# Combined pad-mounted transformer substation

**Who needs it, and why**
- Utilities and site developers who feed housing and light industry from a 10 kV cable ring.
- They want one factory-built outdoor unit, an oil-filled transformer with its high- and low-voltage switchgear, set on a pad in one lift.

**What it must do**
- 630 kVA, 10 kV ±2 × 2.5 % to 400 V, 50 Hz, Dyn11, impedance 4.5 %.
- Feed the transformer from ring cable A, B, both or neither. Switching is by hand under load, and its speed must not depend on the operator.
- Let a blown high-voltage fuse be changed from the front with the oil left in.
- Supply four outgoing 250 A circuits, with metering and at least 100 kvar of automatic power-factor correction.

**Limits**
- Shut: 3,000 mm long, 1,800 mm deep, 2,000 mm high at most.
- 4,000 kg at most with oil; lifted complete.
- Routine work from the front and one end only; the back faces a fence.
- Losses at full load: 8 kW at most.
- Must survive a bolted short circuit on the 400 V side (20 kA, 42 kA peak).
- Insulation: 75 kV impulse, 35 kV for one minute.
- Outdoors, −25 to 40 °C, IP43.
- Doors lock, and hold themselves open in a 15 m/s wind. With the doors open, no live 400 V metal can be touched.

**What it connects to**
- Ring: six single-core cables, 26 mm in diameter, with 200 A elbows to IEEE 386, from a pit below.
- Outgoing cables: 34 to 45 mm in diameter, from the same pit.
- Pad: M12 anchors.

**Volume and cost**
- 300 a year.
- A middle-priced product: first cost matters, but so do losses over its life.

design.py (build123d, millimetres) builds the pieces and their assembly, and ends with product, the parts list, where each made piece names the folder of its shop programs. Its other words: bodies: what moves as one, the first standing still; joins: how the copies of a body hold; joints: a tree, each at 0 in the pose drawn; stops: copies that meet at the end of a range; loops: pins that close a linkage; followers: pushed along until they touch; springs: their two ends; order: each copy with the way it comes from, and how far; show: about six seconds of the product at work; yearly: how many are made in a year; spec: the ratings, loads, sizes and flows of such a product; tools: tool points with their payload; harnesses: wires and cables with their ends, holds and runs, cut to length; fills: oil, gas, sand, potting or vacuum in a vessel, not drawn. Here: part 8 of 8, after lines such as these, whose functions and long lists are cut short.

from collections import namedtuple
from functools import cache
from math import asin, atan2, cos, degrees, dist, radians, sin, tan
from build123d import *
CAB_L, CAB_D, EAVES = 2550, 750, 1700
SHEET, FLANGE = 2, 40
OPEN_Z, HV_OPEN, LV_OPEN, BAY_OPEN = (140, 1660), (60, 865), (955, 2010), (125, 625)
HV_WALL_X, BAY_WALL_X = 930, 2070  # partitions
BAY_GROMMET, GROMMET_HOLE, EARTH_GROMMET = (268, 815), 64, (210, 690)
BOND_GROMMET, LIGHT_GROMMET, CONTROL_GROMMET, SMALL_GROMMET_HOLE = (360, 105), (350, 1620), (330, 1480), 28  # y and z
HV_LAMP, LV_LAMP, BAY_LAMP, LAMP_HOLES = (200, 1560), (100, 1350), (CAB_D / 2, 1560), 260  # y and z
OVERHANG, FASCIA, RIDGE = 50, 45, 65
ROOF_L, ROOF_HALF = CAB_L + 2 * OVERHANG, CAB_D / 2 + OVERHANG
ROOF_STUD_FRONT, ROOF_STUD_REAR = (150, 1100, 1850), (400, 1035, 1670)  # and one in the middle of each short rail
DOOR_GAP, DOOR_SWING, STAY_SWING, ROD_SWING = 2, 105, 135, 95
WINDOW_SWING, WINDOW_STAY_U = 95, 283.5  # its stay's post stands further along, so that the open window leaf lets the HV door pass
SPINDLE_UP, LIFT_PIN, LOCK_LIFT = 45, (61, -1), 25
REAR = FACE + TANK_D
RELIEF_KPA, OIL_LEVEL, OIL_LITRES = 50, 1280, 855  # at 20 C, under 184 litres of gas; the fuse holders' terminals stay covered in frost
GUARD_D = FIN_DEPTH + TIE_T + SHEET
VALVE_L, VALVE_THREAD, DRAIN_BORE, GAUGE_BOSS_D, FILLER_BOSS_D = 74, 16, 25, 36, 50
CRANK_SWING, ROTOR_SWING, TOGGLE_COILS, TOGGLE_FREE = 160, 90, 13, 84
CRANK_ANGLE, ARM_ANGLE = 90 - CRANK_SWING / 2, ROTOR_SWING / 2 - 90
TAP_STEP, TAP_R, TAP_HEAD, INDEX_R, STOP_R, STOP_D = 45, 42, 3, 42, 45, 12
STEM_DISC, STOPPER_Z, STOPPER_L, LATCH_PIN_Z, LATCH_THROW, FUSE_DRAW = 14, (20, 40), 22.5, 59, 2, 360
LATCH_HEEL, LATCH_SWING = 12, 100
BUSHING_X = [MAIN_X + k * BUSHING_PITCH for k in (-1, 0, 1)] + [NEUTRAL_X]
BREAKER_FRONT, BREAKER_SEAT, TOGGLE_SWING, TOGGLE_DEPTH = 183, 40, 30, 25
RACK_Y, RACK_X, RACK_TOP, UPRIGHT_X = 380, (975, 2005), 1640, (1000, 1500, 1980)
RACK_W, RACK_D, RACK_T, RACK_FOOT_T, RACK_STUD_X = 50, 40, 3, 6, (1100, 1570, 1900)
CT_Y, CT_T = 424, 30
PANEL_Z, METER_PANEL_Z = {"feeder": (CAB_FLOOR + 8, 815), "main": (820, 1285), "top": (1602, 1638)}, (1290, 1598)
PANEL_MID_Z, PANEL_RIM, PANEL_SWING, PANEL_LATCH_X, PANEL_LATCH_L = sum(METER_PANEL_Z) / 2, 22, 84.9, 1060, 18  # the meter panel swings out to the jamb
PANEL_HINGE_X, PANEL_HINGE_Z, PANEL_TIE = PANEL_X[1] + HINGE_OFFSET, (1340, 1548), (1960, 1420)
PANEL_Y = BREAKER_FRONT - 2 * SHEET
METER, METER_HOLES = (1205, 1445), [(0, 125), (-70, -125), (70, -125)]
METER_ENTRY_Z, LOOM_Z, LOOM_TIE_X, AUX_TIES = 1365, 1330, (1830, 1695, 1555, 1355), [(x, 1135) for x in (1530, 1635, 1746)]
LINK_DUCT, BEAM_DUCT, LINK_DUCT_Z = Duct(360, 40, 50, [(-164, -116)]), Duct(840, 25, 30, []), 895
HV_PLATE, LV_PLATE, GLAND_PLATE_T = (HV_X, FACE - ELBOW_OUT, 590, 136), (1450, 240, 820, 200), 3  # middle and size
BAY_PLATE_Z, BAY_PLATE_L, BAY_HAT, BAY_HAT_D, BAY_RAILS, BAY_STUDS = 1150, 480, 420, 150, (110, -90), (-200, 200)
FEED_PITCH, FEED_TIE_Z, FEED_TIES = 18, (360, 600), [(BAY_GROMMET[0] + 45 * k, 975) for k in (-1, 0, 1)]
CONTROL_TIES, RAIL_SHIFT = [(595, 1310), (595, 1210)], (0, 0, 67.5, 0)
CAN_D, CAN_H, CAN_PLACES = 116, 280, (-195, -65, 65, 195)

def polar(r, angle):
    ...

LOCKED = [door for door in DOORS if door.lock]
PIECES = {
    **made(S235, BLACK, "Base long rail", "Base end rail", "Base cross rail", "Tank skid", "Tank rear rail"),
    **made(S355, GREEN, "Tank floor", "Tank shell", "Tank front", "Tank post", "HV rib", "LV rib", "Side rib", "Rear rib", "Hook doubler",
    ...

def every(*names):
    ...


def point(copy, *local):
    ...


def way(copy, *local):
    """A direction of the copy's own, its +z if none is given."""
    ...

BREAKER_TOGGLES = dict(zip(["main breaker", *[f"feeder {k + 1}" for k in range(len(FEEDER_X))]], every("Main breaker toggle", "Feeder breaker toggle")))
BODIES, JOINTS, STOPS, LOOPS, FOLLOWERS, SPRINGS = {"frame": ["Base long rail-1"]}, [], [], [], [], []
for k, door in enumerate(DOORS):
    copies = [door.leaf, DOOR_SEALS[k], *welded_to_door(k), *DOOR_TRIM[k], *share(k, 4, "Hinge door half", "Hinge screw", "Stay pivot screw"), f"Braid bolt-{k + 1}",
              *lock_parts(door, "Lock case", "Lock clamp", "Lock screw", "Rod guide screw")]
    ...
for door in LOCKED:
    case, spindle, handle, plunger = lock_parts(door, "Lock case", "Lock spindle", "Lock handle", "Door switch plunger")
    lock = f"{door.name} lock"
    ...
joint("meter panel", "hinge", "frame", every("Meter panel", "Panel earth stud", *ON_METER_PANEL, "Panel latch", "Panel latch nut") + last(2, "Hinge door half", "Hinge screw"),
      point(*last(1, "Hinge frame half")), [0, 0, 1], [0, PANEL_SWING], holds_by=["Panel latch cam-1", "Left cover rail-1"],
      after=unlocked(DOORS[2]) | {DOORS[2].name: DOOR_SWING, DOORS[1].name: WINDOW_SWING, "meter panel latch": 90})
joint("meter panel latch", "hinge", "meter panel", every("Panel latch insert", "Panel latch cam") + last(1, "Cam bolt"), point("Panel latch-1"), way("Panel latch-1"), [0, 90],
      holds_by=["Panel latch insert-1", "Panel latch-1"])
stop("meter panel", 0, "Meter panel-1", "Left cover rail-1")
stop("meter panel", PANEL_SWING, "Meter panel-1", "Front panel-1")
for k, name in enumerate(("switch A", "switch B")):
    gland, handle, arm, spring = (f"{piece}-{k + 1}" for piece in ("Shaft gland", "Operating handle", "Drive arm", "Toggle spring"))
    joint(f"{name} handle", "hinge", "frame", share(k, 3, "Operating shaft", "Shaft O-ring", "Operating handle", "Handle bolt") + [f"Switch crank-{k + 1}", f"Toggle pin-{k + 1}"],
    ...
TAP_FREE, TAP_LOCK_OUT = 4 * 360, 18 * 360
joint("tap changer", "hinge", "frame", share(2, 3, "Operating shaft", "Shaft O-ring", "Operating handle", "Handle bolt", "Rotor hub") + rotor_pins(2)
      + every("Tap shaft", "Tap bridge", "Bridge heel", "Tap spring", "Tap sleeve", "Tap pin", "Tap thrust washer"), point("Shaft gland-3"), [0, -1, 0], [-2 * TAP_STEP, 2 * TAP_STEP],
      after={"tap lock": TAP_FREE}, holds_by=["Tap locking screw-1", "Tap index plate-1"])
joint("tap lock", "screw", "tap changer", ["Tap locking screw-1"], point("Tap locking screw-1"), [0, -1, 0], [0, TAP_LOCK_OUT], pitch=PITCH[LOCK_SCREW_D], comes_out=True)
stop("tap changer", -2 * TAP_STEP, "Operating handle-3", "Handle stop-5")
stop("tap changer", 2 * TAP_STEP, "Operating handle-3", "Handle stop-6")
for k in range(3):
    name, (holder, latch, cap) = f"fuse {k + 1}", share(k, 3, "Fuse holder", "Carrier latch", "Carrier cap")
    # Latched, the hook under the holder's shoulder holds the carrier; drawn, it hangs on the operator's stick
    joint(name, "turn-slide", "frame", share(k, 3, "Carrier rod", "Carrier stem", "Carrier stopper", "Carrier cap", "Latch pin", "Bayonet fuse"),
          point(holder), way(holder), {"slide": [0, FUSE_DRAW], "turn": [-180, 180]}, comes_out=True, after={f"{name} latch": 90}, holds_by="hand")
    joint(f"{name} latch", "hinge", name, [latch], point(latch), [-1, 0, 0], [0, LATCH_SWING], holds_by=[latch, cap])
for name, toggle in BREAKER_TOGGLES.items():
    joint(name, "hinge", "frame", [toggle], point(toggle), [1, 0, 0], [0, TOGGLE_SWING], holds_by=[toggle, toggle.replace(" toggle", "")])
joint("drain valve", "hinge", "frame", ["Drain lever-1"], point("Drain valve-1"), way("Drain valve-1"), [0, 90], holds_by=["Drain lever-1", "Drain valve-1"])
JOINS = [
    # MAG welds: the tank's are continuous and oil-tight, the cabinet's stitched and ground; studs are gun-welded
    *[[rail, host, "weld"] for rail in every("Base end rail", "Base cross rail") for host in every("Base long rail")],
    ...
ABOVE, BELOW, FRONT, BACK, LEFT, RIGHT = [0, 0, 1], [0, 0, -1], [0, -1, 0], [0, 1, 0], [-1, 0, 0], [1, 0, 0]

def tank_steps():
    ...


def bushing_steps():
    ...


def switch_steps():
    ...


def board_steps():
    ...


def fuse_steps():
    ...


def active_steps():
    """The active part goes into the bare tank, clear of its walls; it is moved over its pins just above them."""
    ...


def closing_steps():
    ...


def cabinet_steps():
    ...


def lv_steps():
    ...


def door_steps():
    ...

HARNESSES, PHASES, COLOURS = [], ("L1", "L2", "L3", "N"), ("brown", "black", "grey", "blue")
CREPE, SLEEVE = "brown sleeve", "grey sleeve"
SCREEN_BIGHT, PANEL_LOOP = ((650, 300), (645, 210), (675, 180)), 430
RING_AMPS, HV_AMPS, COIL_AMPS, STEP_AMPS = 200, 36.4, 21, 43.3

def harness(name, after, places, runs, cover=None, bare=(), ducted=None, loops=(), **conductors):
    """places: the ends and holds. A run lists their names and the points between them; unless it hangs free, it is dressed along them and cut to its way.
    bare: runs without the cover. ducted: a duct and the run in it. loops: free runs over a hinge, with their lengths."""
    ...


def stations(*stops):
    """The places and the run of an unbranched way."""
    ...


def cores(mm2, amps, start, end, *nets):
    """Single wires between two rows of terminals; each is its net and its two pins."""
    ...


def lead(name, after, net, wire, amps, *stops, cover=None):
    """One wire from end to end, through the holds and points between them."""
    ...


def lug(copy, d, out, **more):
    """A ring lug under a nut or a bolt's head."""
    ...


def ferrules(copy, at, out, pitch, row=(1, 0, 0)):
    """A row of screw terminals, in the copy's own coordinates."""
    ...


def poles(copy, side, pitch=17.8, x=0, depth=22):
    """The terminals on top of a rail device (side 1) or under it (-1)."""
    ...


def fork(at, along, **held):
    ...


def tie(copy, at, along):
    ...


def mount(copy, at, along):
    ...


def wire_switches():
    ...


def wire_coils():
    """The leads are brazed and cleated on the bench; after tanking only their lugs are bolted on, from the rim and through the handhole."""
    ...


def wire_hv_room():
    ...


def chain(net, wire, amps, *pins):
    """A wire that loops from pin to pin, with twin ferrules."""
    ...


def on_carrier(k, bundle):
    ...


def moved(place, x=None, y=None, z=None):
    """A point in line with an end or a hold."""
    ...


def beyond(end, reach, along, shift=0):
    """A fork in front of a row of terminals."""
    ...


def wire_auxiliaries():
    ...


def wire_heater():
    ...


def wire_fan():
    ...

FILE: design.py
def wire_current_transformers():
    places = {f"ct{k + 1}": ferrules(ct, (0, 62.5, CT_T / 2), (0, 1, 0), 20) for k, ct in enumerate(every("Current transformer"))}
    places |= {f"fork{k}": fork((BUSHING_X[k - 1] + 50, RACK_Y + RACK_D + 20, 1370), RIGHT) for k in (2, 3)}
    places |= {"carrier": on_carrier(0, 10), "upright": tie("Rack upright-2", (UPRIGHT_X[1] + RACK_W / 2 + 5, RACK_Y + RACK_D / 2, 1275), BELOW),
               "rail": poles("Rail terminal-2", -1, 6.2, 3.1), "earth": lug("Rack bolt-7", 6, ABOVE)}
    (drop, _, _), (_, y, top), lane = places["upright"]["at"], places["fork2"]["at"], LINK_DUCT_Z - 4
    runs = [["ct1", moved(places["ct1"], z=top), "fork2", "fork3", (drop, y, top), moved(places["upright"], z=top - 40), "upright", moved(places["upright"], z=1185),
             moved(places["carrier"], z=1185), "carrier", moved(places["rail"], x=drop, z=lane), moved(places["rail"], z=lane), "rail"],
            *[[f"ct{k}", moved(places[f"ct{k}"], z=top), f"fork{k}"] for k in (2, 3)]]
    earth = ["upright", moved(places["upright"], z=1250), (drop, RACK_Y - 15, 1240), moved(places["earth"], y=RACK_Y - 6, z=1212), "earth"]
    wires = [wire for k in (1, 2, 3) for wire in cores(2.5, 5, f"ct{k}", "rail", (f"I{k}", 1, k))] + chain("S2", "2.5 mm2 white", 5, "ct1.2", "ct2.2", "ct3.2", "rail.4")
    harness("Current circuits", "Spade nut-1", places, runs, SLEEVE, [earth], wires=wires + [["S2>PE", "ct1.2", "earth.1", "2.5 mm2 green-yellow", 0]])


def panel_runs():
    """From the rail, under the shield, over the hinge in a free arch, and along the panel's back to each instrument; one branch goes to the bay."""
    back, level, lane, wall = PANEL_Y + SHEET, METER_PANEL_Z[0] - 9, RACK_Y - 40, BAY_WALL_X - 5
    under = lambda copy, pitch: ferrules(copy, (0, -45.5, -46), (0, -1, 0), pitch)
    before, after = into_bay(0)
    places = {"rail": poles("Rail terminal-2", 1, 6.2, 3.1), "breaker": poles("Control breaker-1", 1), "carrier": on_carrier(1, 16),
              "meter": ferrules("Energy meter-1", (0, METER_ENTRY_Z - METER[1], 0), (0, 0, -1), 9),
              "volts": under("Voltmeter-1", 20), "analyser": under("Power analyser-1", 7.5), "controller": under("Capacitor controller-1", 7.5),
              "rack earth": lug("Rack bolt-8", 6, LEFT), "panel earth": lug("Panel earth nut-1", 8, BELOW),
              "floor1": mount("Meter shield-1", (1705, lane, level), RIGHT), "to rack": fork((1750, lane, level), RIGHT),
              "floor2": mount("Meter shield-1", (1810, lane, level), RIGHT), "to bay": fork((1850, lane, level), RIGHT),
              "upright": tie("Rack upright-3", (UPRIGHT_X[2] - RACK_W / 2 - 9, RACK_Y + RACK_D / 2, 1360), ABOVE),
              "hinge": tie("Meter panel-1", (PANEL_TIE[0], back + 9, PANEL_TIE[1]), BELOW),
              "partition": mount("Bay partition-1", (wall, before[1], 1340), ABOVE), "grommet": fork((BAY_WALL_X + 8, *after[1:]), RIGHT)}
    drops = ("controller", "analyser", "volts", "panel earth")
    places |= {f"by {end}": fork((places[end]["at"][0] + 50, back + 9, LOOM_Z), LEFT) for end in drops}
    places |= {f"past {end}": tie("Meter panel-1", (x, back + 9, LOOM_Z), LEFT) for end, x in zip(drops, LOOM_TIE_X)}
    runs = [["carrier", moved(places["carrier"], z=1190), (1660, lane, level), "floor1", "to rack", "floor2", "to bay", (1880, lane, level), moved(places["upright"], z=level), "upright"],
            ["hinge", moved(places["hinge"], z=LOOM_Z), *[f"{word} {end}" for end in drops for word in ("by", "past")], (METER[0] + 80, back + 9, LOOM_Z),
             (METER[0], back + 75, LOOM_Z), moved(places["meter"], y=back + 75), "meter"],
            *[[f"by {end}", moved(places[end], y=back + 20, z=LOOM_Z), moved(places[end], z=LOOM_Z + 55), end] for end in drops[:3]],
            ["to bay", (1910, before[1], level), (wall, before[1], level), "partition", moved(places["partition"], z=1370), (*before[:2], 1430), before, "grommet"]]
    bare = [["rail", "carrier"], ["breaker", "carrier"], ["by panel earth", moved(places["panel earth"], y=back + 9, z=LOOM_Z + 20), "panel earth"],
            ["to rack", (1790, lane + 10, level - 25), moved(places["rack earth"], x=1880, y=RACK_Y - 9), "rack earth"]]
    return places, runs, bare


def step_runs():
    """From the control grommet to the contactors' coils."""
    crown = BAY_WALL_X + SHEET + BAY_HAT_D
    places = {f"coil{k + 1}": poles(copy, 1, 30, depth=85) for k, copy in enumerate(every("Contactor"))}
    places |= {f"fork{k}": beyond(places[f"coil{k}"], 55, FRONT, -20) for k in (2, 3, 4)}
    places |= {f"carrier{k + 1}": tie("Bay carrier-1", (crown + 4, *at), BELOW) for k, at in enumerate(CONTROL_TIES)}
    places |= {"top": mount("Bay carrier-1", (crown - 60, 460, BAY_PLATE_Z + BAY_HAT / 2 + 4), BACK),
               "wall": mount("Bay partition-1", (BAY_WALL_X + SHEET + 4, CONTROL_GROMMET[0], 1415), BELOW)}
    y, level = CONTROL_TIES[0][0], places["fork4"]["at"][2]
    down = lambda k: [moved(places[f"coil{k}"], z=level), f"coil{k}"]
    trunk = ["grommet", into_bay(0)[1], moved(places["wall"], z=1440), "wall", moved(places["wall"], z=1395),
             moved(places["top"], x=BAY_WALL_X + 40, y=CONTROL_GROMMET[0]), moved(places["top"], y=CONTROL_GROMMET[0]), "top", moved(places["top"], y=y),
             moved(places["carrier1"], z=1375), "carrier1", "carrier2", moved(places["carrier2"], z=level), moved(places["fork4"], y=y), "fork4", "fork3", "fork2", *down(1)]
    return places, [trunk], [[f"fork{k}", *down(k)] for k in (2, 3, 4)]


def wire_meters():
    """The bay door's second contact feeds the controller itself. The open door drops all steps; shut again, the controller starts afresh,
    waits 60 s for the capacitors to discharge, and takes the steps one by one."""
    (places, runs, bare), (bay_places, bay_runs, bay_bare), (drop_places, drop, lamp_wires) = panel_runs(), step_runs(), switch_drop(2)
    places |= bay_places | drop_places | {"to door": mount("Bay partition-1", (BAY_WALL_X + SHEET + 4, 220, CONTROL_GROMMET[1]), FRONT)}
    switch, arch = drop[-1], [PANEL_TIE[0], (PANEL_Y + RACK_Y) / 2, PANEL_TIE[1] + 120]
    places[switch]["after"] = "Door switch screw-6"
    runs += [*bay_runs, drop, ["grommet", into_bay(0)[1], moved(places["to door"], y=260), "to door", moved(places["to door"], y=150), drop[3]]]
    volts = [f"Control {phase}" for phase in PHASES]
    wires = [
        *cores(1.5, 1, "breaker", "volts", (volts[0], 1, 1), (volts[1], 2, 2)),
        *cores(1, 0.5, "breaker", switch, (volts[2], 3, 3)),
        *chain("Door shut", "1 mm2 red", 0.5, "controller.1", f"{switch}.4", "controller.5"),
        *cores(1.5, 1, "breaker", "controller", (volts[3], 4, 2)),
        *[[f"Step {k}", f"controller.{5 + k}", f"coil{k}.1", "1 mm2 red", 0.1] for k in (1, 2, 3, 4)],
        *chain(volts[3], "1 mm2 blue", 0.4, "controller.2", *[f"coil{k}.2" for k in (4, 3, 2, 1)]),
        *cores(1.5, 1, "breaker", "analyser", *zip(volts, (1, 2, 3, 4), (7, 8, 9, 10))),
        *cores(1.5, 1, "analyser", "meter", *zip(volts, (7, 8, 9, 10), (2, 5, 8, 10))),
        *cores(2.5, 5, "rail", "meter", *[(f"I{k}", k, 3 * k - 2) for k in (1, 2, 3)]),
        *cores(2.5, 5, "meter", "analyser", *[(f"I{k}b", 3 * k, 2 * k - 1) for k in (1, 2, 3)]),
        *cores(2.5, 5, "analyser", "controller", ("I3c", 6, 3)),
        *chain("S2", "2.5 mm2 white", 5, "analyser.2", "controller.4", "rail.4", "analyser.4"),
        ["PE", "rack earth.1", "panel earth.1", "6 mm2 green-yellow flex", 0],
    ]
    harness("Metering", "Cam bolt-4", places, runs, SLEEVE, bare + bay_bare, loops=[["upright", PANEL_LOOP, arch, "hinge"]], wires=wires + lamp_wires)


def lamp_end(k, end):
    return ferrules(f"Lamp-{k}", (end * (LAMP_HOLES / 2 - 15), 0, 18), (end, 0, 0), 6, (0, 1, 0))


def into_bay(k):
    """One of two lanes through the control grommet."""
    y, z = (middle + off for middle, off in zip(CONTROL_GROMMET, polar(5.5, 150 - 180 * k)))
    return [(BAY_WALL_X - 35, y, z), (BAY_WALL_X + 30, y, z)]


def wire_lamps():
    (left, lane, level), wall, over_rail = point("Beam duct-1", -BEAM_DUCT.length / 2, 0, 5), HV_WALL_X + SHEET + 4, OPEN_Z[1] + 18
    uprights = {f"upright{k + 1}": tie("Rack upright-3", (UPRIGHT_X[2], RACK_Y - 4, z), ABOVE) for k, z in enumerate((1270, 1410, 1550))}
    places = {"breaker": poles("Lighting breaker-1", 1), "carrier": on_carrier(2, 8), **uprights, "hv": lamp_end(1, -1), "lv": lamp_end(2, 1), "bay": lamp_end(3, 1),
              "duct in": mount("Beam duct-1", (left + BEAM_DUCT.length - 8, lane, level), LEFT), "duct out": mount("Beam duct-1", (left + 8, lane, level), LEFT),
              "wall": mount("HV partition-1", (wall, 240, over_rail), FRONT), "bay wall": mount("Bay partition-1", (BAY_WALL_X + SHEET + 4, 440, CONTROL_GROMMET[1]), BACK)}
    before, after = into_bay(1)
    places["fork"] = fork(before, RIGHT)
    to_fork = lambda rise: [moved(places["upright2"], z=before[2] + rise), moved(places["fork"], x=UPRIGHT_X[2] + 25), "fork"]
    runs = [["breaker", "carrier", moved(places["carrier"], z=1215), moved(places["upright1"], z=1215), "upright1", "upright2", *to_fork(-40)],
            ["duct in", (UPRIGHT_X[2], lane, level), (UPRIGHT_X[2], lane, 1625), moved(places["upright3"], z=1590), "upright3", *to_fork(40)],
            ["duct out", (left - 40, lane, level), (wall, lane, over_rail), "wall", moved(places["lv"], x=wall, z=over_rail), "lv"],
            ["wall", moved(places["wall"], y=270), (HV_WALL_X + 35, *LIGHT_GROMMET), (HV_WALL_X - 22, *LIGHT_GROMMET), moved(places["hv"], y=360), "hv"],
            ["fork", after, moved(places["bay wall"], y=400), "bay wall", moved(places["bay wall"], y=535), moved(places["bay"], y=535), "bay"]]
    loops = [cores(1.5, 0.1, a, b, ("Light L", 1, 1), ("Light N", 2, 2)) for a, b in (("breaker", "bay"), ("bay", "lv"), ("lv", "hv"))]
    harness("Lighting", "Lamp screw-6", places, runs, SLEEVE, ducted={"Beam duct-1": ["duct in", "duct out"]}, wires=sum(loops, []))


def switch_drop(k):
    """Each lamp loops its live wire through a door switch."""
    lane, level, wall, hv, lv, bay = FLANGE - 4, EAVES - SHEET - 4, HV_WALL_X + SHEET + 4, lamp_end(1, 1), lamp_end(2, -1), lamp_end(3, -1)
    header = lambda xs, along: [mount("Front header-1", (x, lane, level), along) for x in xs]
    side, front, high, flange = BAY_WALL_X + SHEET + 4, SHEET + 4, OPEN_Z[1], mount("End header-1", (CAB_L - lane, 230, level), BACK)
    ways = [[hv, moved(hv, y=lane), (HV_WALL_X - 18, lane, level), *header((840, 710, 580, 450), LEFT)],
            [lv, moved(lv, z=1190), (wall, lane, 1190), *[mount("HV partition-1", (wall, lane, z), ABOVE) for z in (1300, 1450, 1600)], (wall, lane, level),
             *header([1020], RIGHT), (ROOF_STUD_FRONT[1], lane + 12, level), *header(range(1170, 1630, 150), RIGHT)],
            [bay, moved(bay, y=215), moved(bay, x=side, y=150), mount("Bay partition-1", (side, 150, 1610), ABOVE), (side, 150, high), (side, front, high),
             *[mount("Front panel-1", (x, front, high), RIGHT) for x in (2150, 2300, 2450)], (CAB_L - lane, front, high), moved(flange, y=130), flange]]
    switch = f"Door switch-{k + 1}"
    hold, behind_it = ways[k][-1], point(switch, 0, -110, 15)
    off_header = tuple(at + 35 * along for at, along in zip(hold["at"], hold["along"]))
    places, run = stations(*ways[k], off_header, (*behind_it[:2], level), behind_it, ferrules(switch, (0, -46, 15), (0, -1, 0), 4))
    return places, run, cores(1.5, 0.1, run[0], run[-1], ("Light L", 1, 1), (f"{LOCKED[k].name} lamp", 2, 2))


def wire_door_switches():
    for k in (0, 1):
        places, run, wires = switch_drop(k)
        harness(f"Switch drop {k + 1}", "Door switch screw-6", places, [run], SLEEVE, wires=wires)


def wire_capacitors():
    fitted, crown, (y, z), r = "Bay nut-1", BAY_WALL_X + SHEET + BAY_HAT_D, BAY_GROMMET, 8.5
    for k, screw in enumerate(every("Feeder terminal screw")[-3:]):  # all three phases pass the one hole
        lane, low, wall, swing = y + (k - 1) * FEED_PITCH, 235 + 20 * k, BAY_WALL_X - r, BAY_WALL_X - 50
        start, end = lug(screw, 8, BELOW, mm2=120), poles(f"Distribution block-{k + 1}", -1, depth=28)  # a narrow-palm lug
        held = tie("Bay carrier-1", (crown + r, *FEED_TIES[k]), ABOVE)
        lead(f"Capacitor feed {k + 1}", fitted, f"Bank {PHASES[k]}", f"120 mm2 {COLOURS[k]}", 4 * STEP_AMPS, start, moved(start, y=232, z=low), (wall, lane, low),
             *[tie("Bay partition-1", (wall, lane, level), ABOVE) for level in FEED_TIE_Z], (wall, lane, z - 180), (swing, lane, z - 95), (swing, lane, z),
             (BAY_WALL_X + 40, lane, z), moved(held, z=z), held, moved(held, z=995), moved(end, z=1050), end)

    for step in range(len(CAN_PLACES)):
        breaker, contactor, can = (f"{piece}-{step + 1}" for piece in ("Step breaker", "Contactor", "Capacitor"))
        for k in range(3):
            start, end, top = poles(f"Distribution block-{k + 1}", 1, x=15 - 10 * step), poles(breaker, 1, x=17.8 * (k - 1)), 1368 + 7.5 * step
            lead(f"Step feed {step + 1}{'abc'[k]}", fitted, f"Bank {PHASES[k]}", f"16 mm2 {COLOURS[k]}", STEP_AMPS,
                 start, *[moved(place, x=place["at"][0] + 12 * (1 - k), z=top) for place in (start, end)], end)
        out, cap = poles(contactor, -1, depth=40), ferrules(can, (0, -20, CAN_H + 20), (0, -1, 0), 16)
        for name, start, *points, end in (("link", poles(breaker, -1), poles(contactor, 1, depth=40)),
                                          ("tail", out, moved(out, z=930), moved(cap, x=crown + 85, z=810), moved(cap, x=crown + 85), cap)):
            harness(f"Step {name} {step + 1}", fitted, {"from": start, "to": end}, [["from", *points, "to"]], "ties" if points else None,
                    wires=[[f"Step {step + 1} {name} {PHASES[k]}", f"from.{k + 1}", f"to.{k + 1}", f"16 mm2 {COLOURS[k]}", STEP_AMPS] for k in range(3)])


for wire_up in (wire_switches, wire_coils, wire_hv_room, wire_auxiliaries, wire_heater, wire_fan, wire_current_transformers, wire_meters, wire_lamps, wire_door_switches, wire_capacitors):
    wire_up()


# ---- Show and product

SHOW = [
    {"move": {f"{door.name} handle": LOCK_LIFT for door in LOCKED}, "seconds": 0.5},
    {"move": {f"{door.name} lock": 90 for door in LOCKED}, "seconds": 0.7},
    {"move": {door.name: DOOR_SWING for door in LOCKED}, "seconds": 1.3},
    {"move": {"window leaf": WINDOW_SWING, **dict.fromkeys(BREAKER_TOGGLES, TOGGLE_SWING),
              **{f"switch {side} handle": 180 + ARM_ANGLE - CRANK_ANGLE + 5 for side in "AB"}}, "seconds": 1.3},
    {"move": {f"switch {side} {part}": swing for side in "AB" for part, swing in (("rotor", ROTOR_SWING), ("handle", CRANK_SWING))}, "seconds": 0.4},
    {"move": {"tap lock": TAP_FREE, "meter panel latch": 90, **{f"fuse {k} latch": LATCH_SWING for k in (1, 2, 3)}}, "seconds": 0.7},
    {"move": {"tap changer": 2 * TAP_STEP, "drain valve": 90, "meter panel": PANEL_SWING,
              **{f"fuse {k}.{part}": travel for k in (1, 2, 3) for part, travel in (("turn", 90), ("slide", FUSE_DRAW))}}, "seconds": 1.3},
]

product = {
    "name": "Combined pad-mounted transformer substation, 630 kVA, 10/0.4 kV",
    "yearly": 300,
    "pieces": PIECES,
    "bodies": BODIES,
    "joins": JOINS,
    "joints": JOINTS,
    "stops": STOPS,
    "loops": LOOPS,
    "followers": FOLLOWERS,
    "springs": SPRINGS,
    "harnesses": HARNESSES,
    "fills": [{"in": "Tank floor-1", "of": "mineral oil", "litres": OIL_LITRES}],
    "order": tank_steps() + active_steps() + bushing_steps() + switch_steps() + board_steps() + fuse_steps() + closing_steps() + cabinet_steps() + lv_steps() + door_steps(),
    "show": SHOW,
    "spec": {
        "size": [ROOF_L, REAR + GUARD_D + OVERHANG, EAVES + RIDGE],
        "grams": 3000000,
        # ka is what the backup fuses and the main breaker break; the bars are braced for the transformer's own 20 kA
        "volts": 10000, "amps": 36.4, "hz": 50, "ka": 50, "bil_kv": 75, "watts_lost": 6900, "cooling": "ONAN", "ip": "IP43",
        "loads": [{"in": "Tank shell-1", "bar": RELIEF_KPA / 100}],  # the relief valve's setting
        "hot": {"Heater-1": 85},
        "flows": [{"of": "mineral oil", "bar": 0.5, "in": point("Drain nipple-1", 0, 0, 3), "out": point("Drain valve-1", VALVE_L / 2 - 3), "open": {"drain valve": 90},
                   "shut": {"drain valve": 0}, "bore": 20}],
        "swap": {"pull": way("Fuse holder-2"), "grip": "Carrier latch-2", "release": "fuse 2 latch", "live": False, "tools": True},
        "mates": [["Bushing insert-1", "cone A"], ["Bushing well-1", "bushing well", point("Bushing well-1"), FRONT],
                  ["Bushing plate-1", "tank hole 1/1250", point("Bushing stem-1"), FRONT], ["Spade-1", "NEMA pad 2"], ["Backup fuse-1", "HV fuse 292"],
                  ["Fuse clip-1", "HV clips 292", point("Backup fuse-1"), ABOVE], ["DIN rail-1", "DIN rail"], ["Meter panel-1", "cutout 96", point("Voltmeter-1"), FRONT],
                  ["HV gland plate-1", "gland hole M40", point("HV cable grommet-1", 0, 0, GLAND_PLATE_T), ABOVE], ["LV gland plate-1", "gland hole M63", point("LV cable gland-1"), ABOVE]],
    },
}
